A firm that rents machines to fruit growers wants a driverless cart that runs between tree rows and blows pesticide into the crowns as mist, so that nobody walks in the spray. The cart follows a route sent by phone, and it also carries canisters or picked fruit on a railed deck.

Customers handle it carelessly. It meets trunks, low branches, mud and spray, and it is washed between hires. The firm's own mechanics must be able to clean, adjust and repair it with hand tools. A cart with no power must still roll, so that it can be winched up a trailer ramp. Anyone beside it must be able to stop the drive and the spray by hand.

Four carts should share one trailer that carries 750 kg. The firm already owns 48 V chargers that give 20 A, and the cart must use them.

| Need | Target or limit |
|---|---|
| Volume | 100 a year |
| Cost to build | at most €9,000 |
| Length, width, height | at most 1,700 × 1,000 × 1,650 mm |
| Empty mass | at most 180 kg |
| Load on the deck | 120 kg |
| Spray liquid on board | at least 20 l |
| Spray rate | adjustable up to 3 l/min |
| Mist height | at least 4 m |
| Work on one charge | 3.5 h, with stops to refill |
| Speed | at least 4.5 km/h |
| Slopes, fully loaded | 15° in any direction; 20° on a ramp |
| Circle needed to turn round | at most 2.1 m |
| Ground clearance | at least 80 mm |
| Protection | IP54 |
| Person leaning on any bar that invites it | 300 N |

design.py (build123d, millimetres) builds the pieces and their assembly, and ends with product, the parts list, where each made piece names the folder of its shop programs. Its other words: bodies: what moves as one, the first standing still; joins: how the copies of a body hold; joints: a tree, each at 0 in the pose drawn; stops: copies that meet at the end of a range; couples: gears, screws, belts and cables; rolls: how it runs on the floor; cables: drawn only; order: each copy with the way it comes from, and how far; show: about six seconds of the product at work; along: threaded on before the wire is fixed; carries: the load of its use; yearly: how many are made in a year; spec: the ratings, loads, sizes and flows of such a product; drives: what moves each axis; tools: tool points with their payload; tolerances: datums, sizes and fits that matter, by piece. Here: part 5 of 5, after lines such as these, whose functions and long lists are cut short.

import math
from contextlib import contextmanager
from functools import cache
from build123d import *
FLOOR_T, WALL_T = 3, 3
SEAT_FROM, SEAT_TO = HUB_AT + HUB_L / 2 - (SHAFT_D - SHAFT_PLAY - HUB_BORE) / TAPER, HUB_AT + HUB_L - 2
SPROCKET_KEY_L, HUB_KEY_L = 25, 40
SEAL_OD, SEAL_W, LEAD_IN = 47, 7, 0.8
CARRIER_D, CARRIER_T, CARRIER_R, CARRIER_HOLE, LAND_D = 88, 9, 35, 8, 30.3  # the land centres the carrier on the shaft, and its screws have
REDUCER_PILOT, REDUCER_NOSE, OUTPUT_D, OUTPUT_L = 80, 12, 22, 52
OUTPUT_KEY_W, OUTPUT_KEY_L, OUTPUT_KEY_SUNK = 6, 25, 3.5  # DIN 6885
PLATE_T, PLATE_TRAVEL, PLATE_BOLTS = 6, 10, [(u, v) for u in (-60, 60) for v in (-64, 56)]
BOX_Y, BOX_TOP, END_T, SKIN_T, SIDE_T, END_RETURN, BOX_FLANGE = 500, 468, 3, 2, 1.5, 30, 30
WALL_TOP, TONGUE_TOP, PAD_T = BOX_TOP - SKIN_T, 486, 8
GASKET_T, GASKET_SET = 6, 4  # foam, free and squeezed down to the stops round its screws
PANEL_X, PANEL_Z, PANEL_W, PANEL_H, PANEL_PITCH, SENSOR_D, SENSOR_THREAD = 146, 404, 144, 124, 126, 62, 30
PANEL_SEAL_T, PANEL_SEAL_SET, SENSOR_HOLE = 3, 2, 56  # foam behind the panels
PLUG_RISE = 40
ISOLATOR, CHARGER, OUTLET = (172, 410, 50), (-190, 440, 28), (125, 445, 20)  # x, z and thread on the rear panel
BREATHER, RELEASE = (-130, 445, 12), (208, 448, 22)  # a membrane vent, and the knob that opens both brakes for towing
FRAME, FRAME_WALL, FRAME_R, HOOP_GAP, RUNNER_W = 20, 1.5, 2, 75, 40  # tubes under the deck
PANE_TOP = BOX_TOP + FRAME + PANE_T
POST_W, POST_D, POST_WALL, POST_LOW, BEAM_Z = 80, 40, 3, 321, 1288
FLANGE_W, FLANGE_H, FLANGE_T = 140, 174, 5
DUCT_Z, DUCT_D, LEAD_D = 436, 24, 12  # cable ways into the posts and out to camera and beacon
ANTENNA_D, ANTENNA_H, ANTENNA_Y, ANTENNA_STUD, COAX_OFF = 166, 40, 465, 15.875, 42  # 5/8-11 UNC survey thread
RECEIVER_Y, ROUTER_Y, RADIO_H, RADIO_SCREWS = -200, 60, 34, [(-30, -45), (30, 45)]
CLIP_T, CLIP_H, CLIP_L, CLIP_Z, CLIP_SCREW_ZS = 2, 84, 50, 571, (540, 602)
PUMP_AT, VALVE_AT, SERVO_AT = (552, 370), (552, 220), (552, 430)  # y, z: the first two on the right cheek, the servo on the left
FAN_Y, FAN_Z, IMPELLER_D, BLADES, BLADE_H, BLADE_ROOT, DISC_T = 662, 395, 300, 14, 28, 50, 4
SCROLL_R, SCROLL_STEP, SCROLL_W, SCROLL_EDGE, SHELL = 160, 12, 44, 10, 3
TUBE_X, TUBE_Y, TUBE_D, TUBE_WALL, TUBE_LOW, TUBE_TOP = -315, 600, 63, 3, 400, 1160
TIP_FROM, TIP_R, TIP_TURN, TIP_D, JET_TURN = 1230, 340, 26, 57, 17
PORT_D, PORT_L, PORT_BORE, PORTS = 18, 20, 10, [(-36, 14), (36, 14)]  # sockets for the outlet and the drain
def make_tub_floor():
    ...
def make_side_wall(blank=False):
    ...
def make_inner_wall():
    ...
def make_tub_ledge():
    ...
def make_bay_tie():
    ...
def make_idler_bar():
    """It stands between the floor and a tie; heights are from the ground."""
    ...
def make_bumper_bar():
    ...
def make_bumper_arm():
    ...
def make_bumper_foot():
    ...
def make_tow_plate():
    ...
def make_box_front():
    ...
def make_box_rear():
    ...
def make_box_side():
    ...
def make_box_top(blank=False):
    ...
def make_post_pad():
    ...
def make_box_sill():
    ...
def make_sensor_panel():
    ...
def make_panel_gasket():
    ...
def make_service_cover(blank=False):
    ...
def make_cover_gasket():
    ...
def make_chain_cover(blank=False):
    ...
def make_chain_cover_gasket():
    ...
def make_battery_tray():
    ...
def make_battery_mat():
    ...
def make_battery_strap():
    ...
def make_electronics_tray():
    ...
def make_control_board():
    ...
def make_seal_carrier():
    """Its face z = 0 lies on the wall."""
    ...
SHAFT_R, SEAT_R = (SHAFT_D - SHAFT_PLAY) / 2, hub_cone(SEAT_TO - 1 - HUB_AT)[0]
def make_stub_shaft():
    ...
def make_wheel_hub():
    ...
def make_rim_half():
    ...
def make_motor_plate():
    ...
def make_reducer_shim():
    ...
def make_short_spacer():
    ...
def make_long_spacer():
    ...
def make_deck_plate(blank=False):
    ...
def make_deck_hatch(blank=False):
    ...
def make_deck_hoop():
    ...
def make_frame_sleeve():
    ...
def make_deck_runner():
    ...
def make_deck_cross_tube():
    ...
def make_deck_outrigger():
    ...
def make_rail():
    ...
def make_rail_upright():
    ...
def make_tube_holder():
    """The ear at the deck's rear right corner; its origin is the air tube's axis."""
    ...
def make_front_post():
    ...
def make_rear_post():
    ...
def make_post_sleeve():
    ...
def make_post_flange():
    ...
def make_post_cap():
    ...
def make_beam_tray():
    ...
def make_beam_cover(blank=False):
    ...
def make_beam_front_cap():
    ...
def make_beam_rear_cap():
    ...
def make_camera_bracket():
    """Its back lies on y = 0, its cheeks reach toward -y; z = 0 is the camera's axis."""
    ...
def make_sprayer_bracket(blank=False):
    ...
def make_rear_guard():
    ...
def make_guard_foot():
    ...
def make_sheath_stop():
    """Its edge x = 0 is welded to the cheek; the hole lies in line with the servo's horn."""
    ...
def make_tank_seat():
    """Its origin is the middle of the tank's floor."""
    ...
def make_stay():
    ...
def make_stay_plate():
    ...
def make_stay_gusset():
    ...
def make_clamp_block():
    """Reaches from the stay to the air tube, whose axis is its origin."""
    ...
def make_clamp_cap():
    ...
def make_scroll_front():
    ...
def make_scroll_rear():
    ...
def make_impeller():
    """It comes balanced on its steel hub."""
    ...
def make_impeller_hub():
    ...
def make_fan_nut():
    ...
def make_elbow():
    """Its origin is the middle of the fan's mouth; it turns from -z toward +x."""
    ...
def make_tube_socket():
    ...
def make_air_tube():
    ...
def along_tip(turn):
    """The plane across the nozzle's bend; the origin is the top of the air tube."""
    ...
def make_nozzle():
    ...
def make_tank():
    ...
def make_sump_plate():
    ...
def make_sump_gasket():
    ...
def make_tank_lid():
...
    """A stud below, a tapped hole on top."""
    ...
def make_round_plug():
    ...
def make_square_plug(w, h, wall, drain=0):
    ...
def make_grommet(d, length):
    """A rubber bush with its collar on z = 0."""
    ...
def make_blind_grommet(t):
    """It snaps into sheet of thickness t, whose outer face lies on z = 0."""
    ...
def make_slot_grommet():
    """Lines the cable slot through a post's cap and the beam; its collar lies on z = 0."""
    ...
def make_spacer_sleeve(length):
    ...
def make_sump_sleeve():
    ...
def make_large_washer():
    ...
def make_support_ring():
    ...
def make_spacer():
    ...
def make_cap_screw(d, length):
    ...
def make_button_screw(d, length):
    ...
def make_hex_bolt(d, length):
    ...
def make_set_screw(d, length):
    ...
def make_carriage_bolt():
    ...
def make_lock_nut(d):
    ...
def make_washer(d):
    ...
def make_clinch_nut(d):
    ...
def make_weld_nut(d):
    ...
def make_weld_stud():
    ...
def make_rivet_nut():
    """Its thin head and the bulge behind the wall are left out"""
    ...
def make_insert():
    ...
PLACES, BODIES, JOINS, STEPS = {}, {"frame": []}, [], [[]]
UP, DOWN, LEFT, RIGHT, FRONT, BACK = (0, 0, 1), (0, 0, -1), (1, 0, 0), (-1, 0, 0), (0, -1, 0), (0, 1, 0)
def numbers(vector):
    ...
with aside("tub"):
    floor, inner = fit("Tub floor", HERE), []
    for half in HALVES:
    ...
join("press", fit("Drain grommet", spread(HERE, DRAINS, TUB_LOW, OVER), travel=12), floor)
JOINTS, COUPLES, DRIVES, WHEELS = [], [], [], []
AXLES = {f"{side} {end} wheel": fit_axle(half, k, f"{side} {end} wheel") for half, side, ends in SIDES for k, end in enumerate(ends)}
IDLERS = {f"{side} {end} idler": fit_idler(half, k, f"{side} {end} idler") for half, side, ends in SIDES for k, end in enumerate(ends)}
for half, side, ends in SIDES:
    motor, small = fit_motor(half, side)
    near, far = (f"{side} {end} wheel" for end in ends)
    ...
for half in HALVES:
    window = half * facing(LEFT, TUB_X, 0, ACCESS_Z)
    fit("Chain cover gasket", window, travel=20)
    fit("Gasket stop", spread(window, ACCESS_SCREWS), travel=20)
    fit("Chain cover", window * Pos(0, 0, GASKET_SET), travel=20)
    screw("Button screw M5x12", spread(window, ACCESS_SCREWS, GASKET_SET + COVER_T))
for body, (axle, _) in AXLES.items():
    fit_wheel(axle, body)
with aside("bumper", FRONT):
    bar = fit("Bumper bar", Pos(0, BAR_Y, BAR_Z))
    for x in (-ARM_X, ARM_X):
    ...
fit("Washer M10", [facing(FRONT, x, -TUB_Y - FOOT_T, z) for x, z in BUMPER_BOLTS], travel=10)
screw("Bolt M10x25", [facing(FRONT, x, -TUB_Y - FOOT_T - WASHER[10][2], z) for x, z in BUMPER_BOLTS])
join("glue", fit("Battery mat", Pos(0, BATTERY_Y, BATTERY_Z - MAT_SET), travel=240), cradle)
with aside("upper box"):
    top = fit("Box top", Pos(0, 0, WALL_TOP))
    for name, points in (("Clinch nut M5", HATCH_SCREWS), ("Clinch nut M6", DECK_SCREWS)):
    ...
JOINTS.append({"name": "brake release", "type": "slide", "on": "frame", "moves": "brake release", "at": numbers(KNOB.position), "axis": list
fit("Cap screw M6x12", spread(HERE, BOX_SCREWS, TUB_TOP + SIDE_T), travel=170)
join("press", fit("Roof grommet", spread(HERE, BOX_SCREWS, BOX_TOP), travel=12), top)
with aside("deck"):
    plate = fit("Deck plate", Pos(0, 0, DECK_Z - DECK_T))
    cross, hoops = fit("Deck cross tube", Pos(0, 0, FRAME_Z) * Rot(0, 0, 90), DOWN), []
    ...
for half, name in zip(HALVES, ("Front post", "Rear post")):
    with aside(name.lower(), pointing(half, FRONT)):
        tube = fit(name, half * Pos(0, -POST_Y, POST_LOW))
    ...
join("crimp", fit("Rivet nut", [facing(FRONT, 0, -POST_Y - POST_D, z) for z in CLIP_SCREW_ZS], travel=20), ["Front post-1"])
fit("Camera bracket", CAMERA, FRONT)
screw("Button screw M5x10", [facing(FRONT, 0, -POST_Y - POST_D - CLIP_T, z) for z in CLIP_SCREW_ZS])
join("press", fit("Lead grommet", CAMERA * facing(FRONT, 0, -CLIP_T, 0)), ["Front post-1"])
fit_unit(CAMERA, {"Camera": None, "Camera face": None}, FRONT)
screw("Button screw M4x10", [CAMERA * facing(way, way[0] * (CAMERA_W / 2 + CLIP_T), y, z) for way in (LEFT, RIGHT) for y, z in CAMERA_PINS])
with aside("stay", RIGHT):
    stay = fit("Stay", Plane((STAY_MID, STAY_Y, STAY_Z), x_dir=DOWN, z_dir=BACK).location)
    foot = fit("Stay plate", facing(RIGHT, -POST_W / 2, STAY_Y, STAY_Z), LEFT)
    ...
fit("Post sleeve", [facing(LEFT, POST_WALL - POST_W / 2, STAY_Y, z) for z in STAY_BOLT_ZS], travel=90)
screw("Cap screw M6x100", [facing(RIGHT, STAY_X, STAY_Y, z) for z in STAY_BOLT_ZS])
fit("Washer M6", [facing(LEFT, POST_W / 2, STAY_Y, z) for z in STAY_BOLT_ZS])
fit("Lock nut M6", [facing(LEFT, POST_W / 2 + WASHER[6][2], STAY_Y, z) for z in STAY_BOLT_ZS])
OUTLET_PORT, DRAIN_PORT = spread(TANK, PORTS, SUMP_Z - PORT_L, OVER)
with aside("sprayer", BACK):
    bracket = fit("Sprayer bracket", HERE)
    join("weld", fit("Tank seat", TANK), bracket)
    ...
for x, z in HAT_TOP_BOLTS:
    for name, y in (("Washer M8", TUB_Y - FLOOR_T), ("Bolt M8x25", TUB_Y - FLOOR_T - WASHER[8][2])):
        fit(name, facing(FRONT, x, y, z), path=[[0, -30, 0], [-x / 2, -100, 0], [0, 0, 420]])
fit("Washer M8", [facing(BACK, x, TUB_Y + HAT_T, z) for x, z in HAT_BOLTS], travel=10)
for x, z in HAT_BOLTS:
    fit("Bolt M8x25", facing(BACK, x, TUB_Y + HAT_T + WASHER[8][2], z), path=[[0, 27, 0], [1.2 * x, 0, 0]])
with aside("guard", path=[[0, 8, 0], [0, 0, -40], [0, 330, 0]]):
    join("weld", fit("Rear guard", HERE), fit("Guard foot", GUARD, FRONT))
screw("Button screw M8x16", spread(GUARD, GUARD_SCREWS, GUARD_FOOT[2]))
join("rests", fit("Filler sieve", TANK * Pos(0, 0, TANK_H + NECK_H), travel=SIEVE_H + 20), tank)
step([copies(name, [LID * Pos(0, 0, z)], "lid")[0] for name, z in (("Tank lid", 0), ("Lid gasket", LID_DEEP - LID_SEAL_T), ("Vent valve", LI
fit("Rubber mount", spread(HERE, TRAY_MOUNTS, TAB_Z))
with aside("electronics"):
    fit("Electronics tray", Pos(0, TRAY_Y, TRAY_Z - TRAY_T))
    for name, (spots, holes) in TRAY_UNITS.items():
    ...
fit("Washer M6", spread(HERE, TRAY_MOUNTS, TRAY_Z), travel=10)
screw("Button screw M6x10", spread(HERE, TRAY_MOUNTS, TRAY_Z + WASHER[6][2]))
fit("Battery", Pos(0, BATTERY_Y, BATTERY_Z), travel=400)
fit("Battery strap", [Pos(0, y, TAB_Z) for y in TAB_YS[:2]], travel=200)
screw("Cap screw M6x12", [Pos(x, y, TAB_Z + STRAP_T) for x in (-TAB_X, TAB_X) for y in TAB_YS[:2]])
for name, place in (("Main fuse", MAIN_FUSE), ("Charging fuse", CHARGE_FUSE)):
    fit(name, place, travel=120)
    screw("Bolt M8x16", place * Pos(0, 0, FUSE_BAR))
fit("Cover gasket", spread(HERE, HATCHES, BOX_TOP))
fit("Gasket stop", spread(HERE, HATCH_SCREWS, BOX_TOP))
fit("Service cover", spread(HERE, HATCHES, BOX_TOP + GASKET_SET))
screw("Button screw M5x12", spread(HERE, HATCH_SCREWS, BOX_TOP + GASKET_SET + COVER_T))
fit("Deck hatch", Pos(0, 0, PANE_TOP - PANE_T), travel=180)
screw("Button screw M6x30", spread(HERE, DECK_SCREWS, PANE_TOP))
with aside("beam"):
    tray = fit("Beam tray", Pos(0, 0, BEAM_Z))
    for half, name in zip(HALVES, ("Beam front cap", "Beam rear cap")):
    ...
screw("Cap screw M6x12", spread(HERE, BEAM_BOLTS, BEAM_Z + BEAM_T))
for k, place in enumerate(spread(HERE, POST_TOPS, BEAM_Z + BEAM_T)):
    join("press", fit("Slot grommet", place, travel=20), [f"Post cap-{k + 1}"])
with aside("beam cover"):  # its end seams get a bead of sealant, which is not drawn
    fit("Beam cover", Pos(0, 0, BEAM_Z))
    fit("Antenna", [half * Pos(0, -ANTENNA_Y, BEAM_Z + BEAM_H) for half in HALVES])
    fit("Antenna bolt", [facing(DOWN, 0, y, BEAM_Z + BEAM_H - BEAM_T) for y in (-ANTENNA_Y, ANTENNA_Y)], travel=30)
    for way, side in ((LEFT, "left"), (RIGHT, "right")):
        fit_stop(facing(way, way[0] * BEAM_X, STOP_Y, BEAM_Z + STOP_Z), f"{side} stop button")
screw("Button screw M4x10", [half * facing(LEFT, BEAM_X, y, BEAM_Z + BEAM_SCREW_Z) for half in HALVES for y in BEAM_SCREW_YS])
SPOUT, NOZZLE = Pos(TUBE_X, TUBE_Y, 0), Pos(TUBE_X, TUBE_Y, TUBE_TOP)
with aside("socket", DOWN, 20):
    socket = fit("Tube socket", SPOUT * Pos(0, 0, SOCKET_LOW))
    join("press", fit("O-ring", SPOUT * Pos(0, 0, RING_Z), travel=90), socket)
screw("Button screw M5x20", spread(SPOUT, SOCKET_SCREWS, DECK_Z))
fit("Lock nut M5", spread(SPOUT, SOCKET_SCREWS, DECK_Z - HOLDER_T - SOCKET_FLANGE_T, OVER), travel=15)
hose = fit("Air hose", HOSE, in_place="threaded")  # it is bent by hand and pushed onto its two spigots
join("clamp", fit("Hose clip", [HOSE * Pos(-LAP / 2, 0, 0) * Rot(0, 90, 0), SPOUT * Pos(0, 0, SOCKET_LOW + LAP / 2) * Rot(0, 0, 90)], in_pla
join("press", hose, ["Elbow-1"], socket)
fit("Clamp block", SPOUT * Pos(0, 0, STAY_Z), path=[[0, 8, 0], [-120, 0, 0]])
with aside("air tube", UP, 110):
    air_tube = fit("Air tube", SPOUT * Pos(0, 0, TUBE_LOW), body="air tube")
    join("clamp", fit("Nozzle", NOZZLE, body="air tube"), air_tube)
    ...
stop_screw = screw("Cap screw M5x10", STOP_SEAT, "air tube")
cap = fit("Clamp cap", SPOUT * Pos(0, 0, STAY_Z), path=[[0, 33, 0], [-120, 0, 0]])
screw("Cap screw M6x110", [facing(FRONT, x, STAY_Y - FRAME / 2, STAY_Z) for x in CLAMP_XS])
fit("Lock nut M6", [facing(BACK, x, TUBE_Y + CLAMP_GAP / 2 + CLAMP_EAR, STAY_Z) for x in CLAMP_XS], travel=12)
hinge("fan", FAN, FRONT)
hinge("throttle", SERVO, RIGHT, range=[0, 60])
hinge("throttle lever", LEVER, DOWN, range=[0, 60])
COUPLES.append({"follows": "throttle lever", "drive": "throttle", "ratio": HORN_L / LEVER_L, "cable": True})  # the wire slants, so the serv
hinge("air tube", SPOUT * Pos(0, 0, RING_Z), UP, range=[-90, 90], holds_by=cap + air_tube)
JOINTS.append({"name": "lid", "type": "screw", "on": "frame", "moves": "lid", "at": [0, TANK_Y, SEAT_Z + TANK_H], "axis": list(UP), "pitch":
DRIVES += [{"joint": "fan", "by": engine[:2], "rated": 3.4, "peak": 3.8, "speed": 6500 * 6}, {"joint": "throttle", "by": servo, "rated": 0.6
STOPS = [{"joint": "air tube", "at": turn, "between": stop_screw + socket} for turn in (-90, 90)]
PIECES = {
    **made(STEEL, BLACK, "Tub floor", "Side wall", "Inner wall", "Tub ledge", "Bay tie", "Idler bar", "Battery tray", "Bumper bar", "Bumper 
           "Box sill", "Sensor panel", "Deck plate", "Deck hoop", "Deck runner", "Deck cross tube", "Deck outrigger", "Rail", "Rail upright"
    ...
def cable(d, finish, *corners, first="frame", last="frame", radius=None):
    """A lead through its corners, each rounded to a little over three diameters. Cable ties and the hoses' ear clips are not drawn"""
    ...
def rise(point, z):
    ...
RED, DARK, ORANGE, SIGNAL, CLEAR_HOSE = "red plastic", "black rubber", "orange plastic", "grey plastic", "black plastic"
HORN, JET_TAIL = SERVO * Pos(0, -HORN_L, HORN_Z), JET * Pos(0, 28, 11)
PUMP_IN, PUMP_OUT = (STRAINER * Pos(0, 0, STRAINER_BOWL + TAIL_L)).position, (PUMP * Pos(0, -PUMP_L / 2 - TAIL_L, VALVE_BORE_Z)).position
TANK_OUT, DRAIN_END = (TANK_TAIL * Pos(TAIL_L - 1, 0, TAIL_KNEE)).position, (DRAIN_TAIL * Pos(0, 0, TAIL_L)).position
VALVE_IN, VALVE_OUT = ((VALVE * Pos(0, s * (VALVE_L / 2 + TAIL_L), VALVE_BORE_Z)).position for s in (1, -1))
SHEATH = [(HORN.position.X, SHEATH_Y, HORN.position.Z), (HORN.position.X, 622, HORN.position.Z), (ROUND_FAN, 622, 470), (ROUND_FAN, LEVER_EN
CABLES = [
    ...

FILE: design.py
    cable(5, DARK, *SHEATH, radius=30),
    cable(12, CLEAR_HOSE, *rise(DRAIN_END, 505), (150, DRAIN_END.Y, 505), (150, DRAIN_END.Y, 200)),  # from the drain cock down to a bucket
    cable(12, CLEAR_HOSE, TANK_OUT, (-205, TANK_OUT.Y, TANK_OUT.Z), (-205, 600, TANK_OUT.Z), *rise(PUMP_IN, TANK_OUT.Z)[::-1]),  # liquid to the pump,
    cable(12, CLEAR_HOSE, PUMP_OUT, VALVE_IN),  # to the valve
    cable(12, CLEAR_HOSE, *rise(VALVE_OUT, 124), (-215, VALVE_AT[0], 124), (-226, 560, 520), (TUBE_X + 8, 660, 660), (TUBE_X + 8, 660, 1150),  # and on to the jet
          (JET_TAIL * Pos(0, 90, 0)).position, JET_TAIL.position, last="air tube"),
]


def each(name, piece):
    return [place * piece for place in PLACES[name]]


if __name__ == "__main__":
    assembly = Compound(children=[
        *each("Tub floor", make_tub_floor()),  # Tub floor
        *each("Inner wall", make_inner_wall()),  # Inner wall
        *each("Clinch nut M6", make_clinch_nut(6)),  # Clinch nut M6
        *each("Weld nut M10", make_weld_nut(10)),  # Weld nut M10
        *each("Weld nut M8", make_weld_nut(8)),  # Weld nut M8
        *each("Battery tray", make_battery_tray()),  # Battery tray
        *each("Idler bar", make_idler_bar()),  # Idler bar
        *each("Side wall", make_side_wall()),  # Side wall
        *each("Bay tie", make_bay_tie()),  # Bay tie
        *each("Tub ledge", make_tub_ledge()),  # Tub ledge
        *each("Drain grommet", make_blind_grommet(FLOOR_T)),  # Drain grommet
        *each("Bearing housing", make_bearing_housing()),  # Bearing housing
        *each("Bearing ring", make_bearing_ring()),  # Bearing ring
        *each("Set screw M6x5", make_set_screw(6, 5)),  # Set screw M6x5
        *each("Bolt M10x35", make_hex_bolt(10, 35)),  # Bolt M10x35
        *each("Seal carrier", make_seal_carrier()),  # Seal carrier
        *each("Lock nut M10", make_lock_nut(10)),  # Lock nut M10
        *each("Wheel sprocket", make_wheel_sprocket()),  # Wheel sprocket
        *each("Stub shaft", make_stub_shaft()),  # Stub shaft
        *each("Sprocket key", make_key(SPROCKET_KEY_L)),  # Sprocket key
        *each("Set screw M6x12", make_set_screw(6, 12)),  # Set screw M6x12
        *each("Shaft seal", make_shaft_seal()),  # Shaft seal
        *each("Large washer", make_large_washer()),  # Large washer
        *each("Button screw M5x16", make_button_screw(5, 16)),  # Button screw M5x16
        *each("Short spacer", make_short_spacer()),  # Short spacer
        *each("Idler sprocket", make_idler_sprocket()),  # Idler sprocket
        *each("Idler ring", make_idler_ring()),  # Idler ring
        *each("Long spacer", make_long_spacer()),  # Long spacer
        *each("Idler bolt", make_carriage_bolt()),  # Idler bolt
        *each("Reducer case", make_reducer_case()),  # Reducer case
        *each("Reducer output", make_reducer_output()),  # Reducer output
        *each("Reducer input", make_reducer_input()),  # Reducer input
        *each("Reducer shim", make_reducer_shim()),  # Reducer shim
        *each("Motor plate", make_motor_plate()),  # Motor plate
        *each("Button screw M6x16", make_button_screw(6, 16)),  # Button screw M6x16
        *each("Support ring", make_support_ring()),  # Support ring
        *each("Reducer key", make_key(OUTPUT_KEY_L, OUTPUT_KEY_W, OUTPUT_KEY_W)),  # Reducer key
        *each("Drive sprocket", make_drive_sprocket()),  # Drive sprocket
        *each("Motor stator", make_motor_stator()),  # Motor stator
        *each("Motor rotor", make_motor_rotor()),  # Motor rotor
        *each("Cap screw M6x20", make_cap_screw(6, 20)),  # Cap screw M6x20
        *each("Brake body", make_brake_body()),  # Brake body
        *each("Brake lever", make_brake_lever()),  # Brake lever
        *each("Brake disc", make_brake_disc()),  # Brake disc
        *each("Encoder case", make_encoder_case()),  # Encoder case
        *each("Encoder disc", make_encoder_disc()),  # Encoder disc
        *each("Cap screw M4x55", make_cap_screw(4, 55)),  # Cap screw M4x55
        *each("Washer M8", make_washer(8)),  # Washer M8
        *each("Bolt M8x25", make_hex_bolt(8, 25)),  # Bolt M8x25
        *each("Lock nut M8", make_lock_nut(8)),  # Lock nut M8
        *each("Short chain", make_short_chain()),  # Short chain
        *each("Long chain", make_long_chain()),  # Long chain
        *each("Chain cover gasket", make_chain_cover_gasket()),  # Chain cover gasket
        *each("Chain cover", make_chain_cover()),  # Chain cover
        *each("Hub key", make_key(HUB_KEY_L)),  # Hub key
        *each("Wheel hub", make_wheel_hub()),  # Wheel hub
        *each("Cap screw M10x30", make_cap_screw(10, 30)),  # Cap screw M10x30
        *each("Hub washer", make_washer(16)),  # Hub washer
        *each("Lock nut M16", make_lock_nut(16)),  # Lock nut M16
        *each("Tyre", make_tyre()),  # Tyre
        *each("Inner tube", make_inner_tube()),  # Inner tube
        *each("Rim half", make_rim_half()),  # Rim half
        *each("Lock nut M6", make_lock_nut(6)),  # Lock nut M6
        *each("Bumper bar", make_bumper_bar()),  # Bumper bar
        *each("Bumper arm", make_bumper_arm()),  # Bumper arm
        *each("Bumper foot", make_bumper_foot()),  # Bumper foot
        *each("Tow plate", make_tow_plate()),  # Tow plate
        *each("Round plug", make_round_plug()),  # Round plug
        *each("Washer M10", make_washer(10)),  # Washer M10
        *each("Bolt M10x25", make_hex_bolt(10, 25)),  # Bolt M10x25
        *each("Battery mat", make_battery_mat()),  # Battery mat
        *each("Rubber mount", make_rubber_mount()),  # Rubber mount
        *each("Electronics tray", make_electronics_tray()),  # Electronics tray
        *each("Servo driver", make_tray_unit("Servo driver")),  # Servo driver
        *each("Contactor", make_tray_unit("Contactor")),  # Contactor
        *each("Driver fuse", make_tray_unit("Driver fuse")),  # Driver fuse
        *each("Branch fuse", make_tray_unit("Branch fuse")),  # Branch fuse
        *each("Converter 24 V", make_tray_unit("Converter 24 V")),  # Converter 24 V
        *each("Converter 12 V", make_tray_unit("Converter 12 V")),  # Converter 12 V
        *each("Safety relay", make_tray_unit("Safety relay")),  # Safety relay
        *each("Computer", make_tray_unit("Computer")),  # Computer
        *each("Return bar", make_tray_unit("Return bar")),  # Return bar
        *each("Button screw M4x10", make_button_screw(4, 10)),  # Button screw M4x10
        *each("Spacer", make_spacer()),  # Spacer
        *each("Control board", make_control_board()),  # Control board
        *each("Button screw M3x6", make_button_screw(3, 6)),  # Button screw M3x6
        *each("Button screw M6x10", make_button_screw(6, 10)),  # Button screw M6x10
        *each("Box top", make_box_top()),  # Box top
        *each("Clinch nut M5", make_clinch_nut(5)),  # Clinch nut M5
        *each("Box side", make_box_side()),  # Box side
        *each("Box front", make_box_front()),  # Box front
        *each("Post pad", make_post_pad()),  # Post pad
        *each("Box sill", make_box_sill()),  # Box sill
        *each("Box rear", make_box_rear()),  # Box rear
        *each("Duct grommet", make_grommet(DUCT_D, PAD_T + END_T + FLANGE_T + POST_WALL)),  # Duct grommet
        *each("Panel gasket", make_panel_gasket()),  # Panel gasket
        *each("Panel stop", make_spacer_sleeve(PANEL_SEAL_SET)),  # Panel stop
        *each("Sensor panel", make_sensor_panel()),  # Sensor panel
        *each("Range sensor", make_range_sensor()),  # Range sensor
        *each("Sensor nut", make_panel_nut(SENSOR_THREAD)),  # Sensor nut
        *each("Button screw M5x10", make_button_screw(5, 10)),  # Button screw M5x10
        *each("Isolator", make_isolator()),  # Isolator
        *each("Isolator nut", make_panel_nut(ISOLATOR[2])),  # Isolator nut
        *each("Charging socket", make_socket(CHARGER[2], 24)),  # Charging socket
        *each("Charging socket nut", make_panel_nut(CHARGER[2])),  # Charging socket nut
        *each("Sprayer socket", make_socket(OUTLET[2], PLUG_RISE)),  # Sprayer socket
        *each("Sprayer socket nut", make_panel_nut(OUTLET[2])),  # Sprayer socket nut
        *each("Breather", make_breather()),  # Breather
        *each("Breather nut", make_panel_nut(BREATHER[2])),  # Breather nut
        *each("Brake release", make_release_body()),  # Brake release
        *each("Brake release knob", make_release_knob()),  # Brake release knob
        *each("Brake release nut", make_panel_nut(RELEASE[2])),  # Brake release nut
        *each("Roof grommet", make_blind_grommet(SKIN_T)),  # Roof grommet
        *each("Cap screw M6x12", make_cap_screw(6, 12)),  # Cap screw M6x12
        *each("Deck plate", make_deck_plate()),  # Deck plate
        *each("Deck cross tube", make_deck_cross_tube()),  # Deck cross tube
        *each("Deck hoop", make_deck_hoop()),  # Deck hoop
        *each("Deck runner", make_deck_runner()),  # Deck runner
        *each("Frame sleeve", make_frame_sleeve()),  # Frame sleeve
        *each("Deck outrigger", make_deck_outrigger()),  # Deck outrigger
        *each("Tube holder", make_tube_holder()),  # Tube holder
        *each("Rail upright", make_rail_upright()),  # Rail upright
        *each("Rail", make_rail()),  # Rail
        *each("Square plug", make_square_plug(FRAME, FRAME, FRAME_WALL)),  # Square plug
        *each("Battery", make_battery()),  # Battery
        *each("Battery strap", make_battery_strap()),  # Battery strap
        *each("Main fuse", make_pole_fuse()),  # Main fuse
        *each("Charging fuse", make_pole_fuse()),  # Charging fuse
        *each("Bolt M8x16", make_hex_bolt(8, 16)),  # Bolt M8x16
        *each("Cover gasket", make_cover_gasket()),  # Cover gasket
        *each("Gasket stop", make_spacer_sleeve(GASKET_SET)),  # Gasket stop
        *each("Service cover", make_service_cover()),  # Service cover
        *each("Button screw M5x12", make_button_screw(5, 12)),  # Button screw M5x12
        *each("Deck hatch", make_deck_hatch()),  # Deck hatch
        *each("Button screw M6x30", make_button_screw(6, 30)),  # Button screw M6x30
        *each("Front post", make_front_post()),  # Front post
        *each("Post flange", make_post_flange()),  # Post flange
        *each("Post cap", make_post_cap()),  # Post cap
        *each("Post plug", make_square_plug(POST_W, POST_D, POST_WALL, drain=5)),  # Post plug
        *each("Button screw M8x16", make_button_screw(8, 16)),  # Button screw M8x16
        *each("Rear post", make_rear_post()),  # Rear post
        *each("Beam tray", make_beam_tray()),  # Beam tray
        *each("Beam front cap", make_beam_front_cap()),  # Beam front cap

        *each("Beam rear cap", make_beam_rear_cap()),  # Beam rear cap
        *each("Clinch nut M4", make_clinch_nut(4)),  # Clinch nut M4
        *each("Lead grommet", make_grommet(LEAD_D, CLIP_T + POST_WALL)),  # Lead grommet
        *each("Beacon", make_beacon_base()),  # Beacon
        *each("Beacon lens", make_beacon_lens()),  # Beacon lens
        *each("Button screw M4x12", make_button_screw(4, 12)),  # Button screw M4x12
        *each("Stop button", make_stop_body()),  # Stop button
        *each("Stop button head", make_stop_head()),  # Stop button head
        *each("Stop button nut", make_panel_nut(22)),  # Stop button nut
        *each("Satellite receiver", make_radio_unit(RADIO_H)),  # Satellite receiver
        *each("Router", make_radio_unit(RADIO_H)),  # Router
        *each("Slot grommet", make_slot_grommet()),  # Slot grommet
        *each("Beam cover", make_beam_cover()),  # Beam cover
        *each("Antenna", make_antenna()),  # Antenna
        *each("Antenna bolt", make_hex_bolt(ANTENNA_STUD, 19)),  # Antenna bolt
        *each("Rivet nut", make_rivet_nut()),  # Rivet nut
        *each("Camera bracket", make_camera_bracket()),  # Camera bracket
        *each("Camera", make_camera_case()),  # Camera
        *each("Camera face", make_camera_face()),  # Camera face
        *each("Stay", make_stay()),  # Stay
        *each("Stay plate", make_stay_plate()),  # Stay plate
        *each("Stay gusset", make_stay_gusset()),  # Stay gusset
        *each("Post sleeve", make_post_sleeve()),  # Post sleeve
        *each("Cap screw M6x100", make_cap_screw(6, 100)),  # Cap screw M6x100
        *each("Washer M6", make_washer(6)),  # Washer M6
        *each("Sprayer bracket", make_sprayer_bracket()),  # Sprayer bracket
        *each("Tank seat", make_tank_seat()),  # Tank seat
        *each("Sheath stop", make_sheath_stop()),  # Sheath stop
        *each("Spray pump", make_spray_pump()),  # Spray pump
        *each("Strainer", make_hose_tail(STRAINER_BOWL)),  # Strainer
        *each("Elbow tail", make_elbow_tail()),  # Elbow tail
        *each("Cock body", make_cock_body()),  # Cock body
        *each("Cock handle", make_cock_handle()),  # Cock handle
        *each("Hose tail", make_hose_tail()),  # Hose tail
        *each("Spray valve", make_spray_valve()),  # Spray valve
        *each("Throttle servo", make_servo_case()),  # Throttle servo
        *each("Servo horn", make_servo_horn()),  # Servo horn
        *each("Lock nut M4", make_lock_nut(4)),  # Lock nut M4
        *each("Crankcase", make_crankcase()),  # Crankcase
        *each("Crankshaft", make_crankshaft()),  # Crankshaft
        *each("Engine cylinder", make_engine_cylinder()),  # Engine cylinder
        *each("Engine cowl", make_engine_cowl()),  # Engine cowl
        *each("Air filter", make_engine_air_filter()),  # Air filter
        *each("Silencer", make_engine_silencer()),  # Silencer
        *each("Silencer guard", make_silencer_guard()),  # Silencer guard
        *each("Engine switch", make_engine_switch()),  # Engine switch
        *each("Recoil starter", make_engine_starter()),  # Recoil starter
        *each("Fuel tank", make_engine_fuel_tank()),  # Fuel tank
        *each("Throttle lever", make_throttle_lever()),  # Throttle lever
        *each("Scroll rear", make_scroll_rear()),  # Scroll rear
        *each("Impeller hub", make_impeller_hub()),  # Impeller hub
        *each("Impeller", make_impeller()),  # Impeller
        *each("Fan nut", make_fan_nut()),  # Fan nut
        *each("Elbow", make_elbow()),  # Elbow
        *each("Scroll front", make_scroll_front()),  # Scroll front
        *each("Insert M6", make_insert()),  # Insert M6
        *each("Ignition relay", make_ignition_relay()),  # Ignition relay
        *each("Rear guard", make_rear_guard()),  # Rear guard
        *each("Guard foot", make_guard_foot()),  # Guard foot
        *each("Tank", make_tank()),  # Tank
        *each("Sump plate", make_sump_plate()),  # Sump plate
        *each("Weld stud M6", make_weld_stud()),  # Weld stud M6
        *each("Tank port", make_tank_port()),  # Tank port
        *each("Sump sleeve", make_sump_sleeve()),  # Sump sleeve
        *each("Filler sieve", make_filler_sieve()),  # Filler sieve
        *each("Sump gasket", make_sump_gasket()),  # Sump gasket
        *each("Tank lid", make_tank_lid()),  # Tank lid
        *each("Lid gasket", make_lid_gasket()),  # Lid gasket
        *each("Vent valve", make_vent_valve()),  # Vent valve
        *each("Tube socket", make_tube_socket()),  # Tube socket
        *each("O-ring", make_o_ring()),  # O-ring
        *each("Button screw M5x20", make_button_screw(5, 20)),  # Button screw M5x20
        *each("Lock nut M5", make_lock_nut(5)),  # Lock nut M5
        *each("Air hose", make_air_hose()),  # Air hose
        *each("Hose clip", make_hose_clip()),  # Hose clip
        *each("Clamp block", make_clamp_block()),  # Clamp block
        *each("Air tube", make_air_tube()),  # Air tube
        *each("Nozzle", make_nozzle()),  # Nozzle
        *each("Metering jet", make_metering_jet()),  # Metering jet
        *each("Cap screw M5x10", make_cap_screw(5, 10)),  # Cap screw M5x10
        *each("Clamp cap", make_clamp_cap()),  # Clamp cap
        *each("Cap screw M6x110", make_cap_screw(6, 110)),  # Cap screw M6x110
    ])

product = {
    "name": "Orchard spraying robot cart",
    "yearly": 100,
    "pieces": PIECES,
    "bodies": BODIES,
    "joins": JOINS,
    "joints": JOINTS,
    "couples": COUPLES,
    "stops": STOPS,
    "drives": DRIVES,
    "rolls": {"along": list(FRONT), "wheels": WHEELS},
    "tools": [{"on": "Deck hatch-1", "at": [0, 0, PANE_TOP], "payload_kg": 120}],
    "carries": [{"on": ["Deck plate-1", "Deck hatch-1"], "newtons": 1200}, {"on": ["Tank seat-1"], "newtons": 300}],  # the payload, and the tank filled to its brim
    "cables": CABLES,
    "tolerances": {
        "Stub shaft": {"general": "ISO 2768-mK", "features": [{"at": [0, SHAFT_R, SEAT_FROM / 2], "size": "h6", "ra": 0.4}]},
        "Seal carrier": {"general": "ISO 2768-mK", "features": [{"at": [0, 0, SEAL_W / 2], "d": SEAL_OD, "size": "H8", "ra": 3.2}, {"at": [0, 0, CARRIER_T - 0.5], "d": LAND_D, "size": "H8", "position": 0.05}]},
        "Motor plate": {"general": "ISO 2768-mK", "features": [{"at": [0, 0, PLATE_T / 2], "d": REDUCER_PILOT, "size": "H8", "ra": 3.2}]}},
    "order": STEPS[0],
    "show": [{"move": {"throttle": 60, "fan": 720}, "seconds": 1},
             {"move": {"roll": 900, "fan": 4320}, "seconds": 2.5, "steady": True},
             {"move": {"air tube": 70, "fan": 5760}, "seconds": 1},
             {"move": {"roll": 0, "air tube": -70, "fan": 9360}, "seconds": 2.5},
             {"move": {"air tube": 0, "throttle": 0, "fan": 10080}, "seconds": 1}],
    "spec": {"grams": 180000,
             "volts": 48, "watts": 600, "run_hours": 3.5, "ip": 54, "use": "vehicle, outdoor", "hot": {"Crankcase-1": 90, "Engine cylinder-1": 200, "Silencer-1": 350},
             "flows": [{"of": "air", "bar": 0.07, "in": [0, FAN_Y - SCROLL_W / 2 + 5, FAN_Z], "out": numbers((NOZZLE * along_tip(TIP_TURN - 1)).position), "bore": 20},
                       {"of": "water", "bar": 0.05, "in": numbers((OUTLET_PORT * Pos(0, 0, -PORT_L)).position), "out": numbers(TANK_OUT + Vector(3, 0)), "open": {"tank cock": 0}, "shut": {"tank cock": 90}, "bore": 5},
                       {"of": "water", "bar": 0.05, "in": numbers((DRAIN_PORT * Pos(0, 0, -PORT_L)).position), "out": numbers(DRAIN_END + Vector(0, 0, 3)), "open": {"drain cock": -90}, "shut": {"drain cock": 0}, "bore": 5},
                       *[{"of": "water", "bar": 1.5, "in": numbers(a - Vector(0, 0, 3)), "out": numbers(b + Vector(0, 0, 3)), "bore": 5} for a, b in ((PUMP_IN, PUMP_OUT), (VALVE_IN, VALVE_OUT))]]},
}
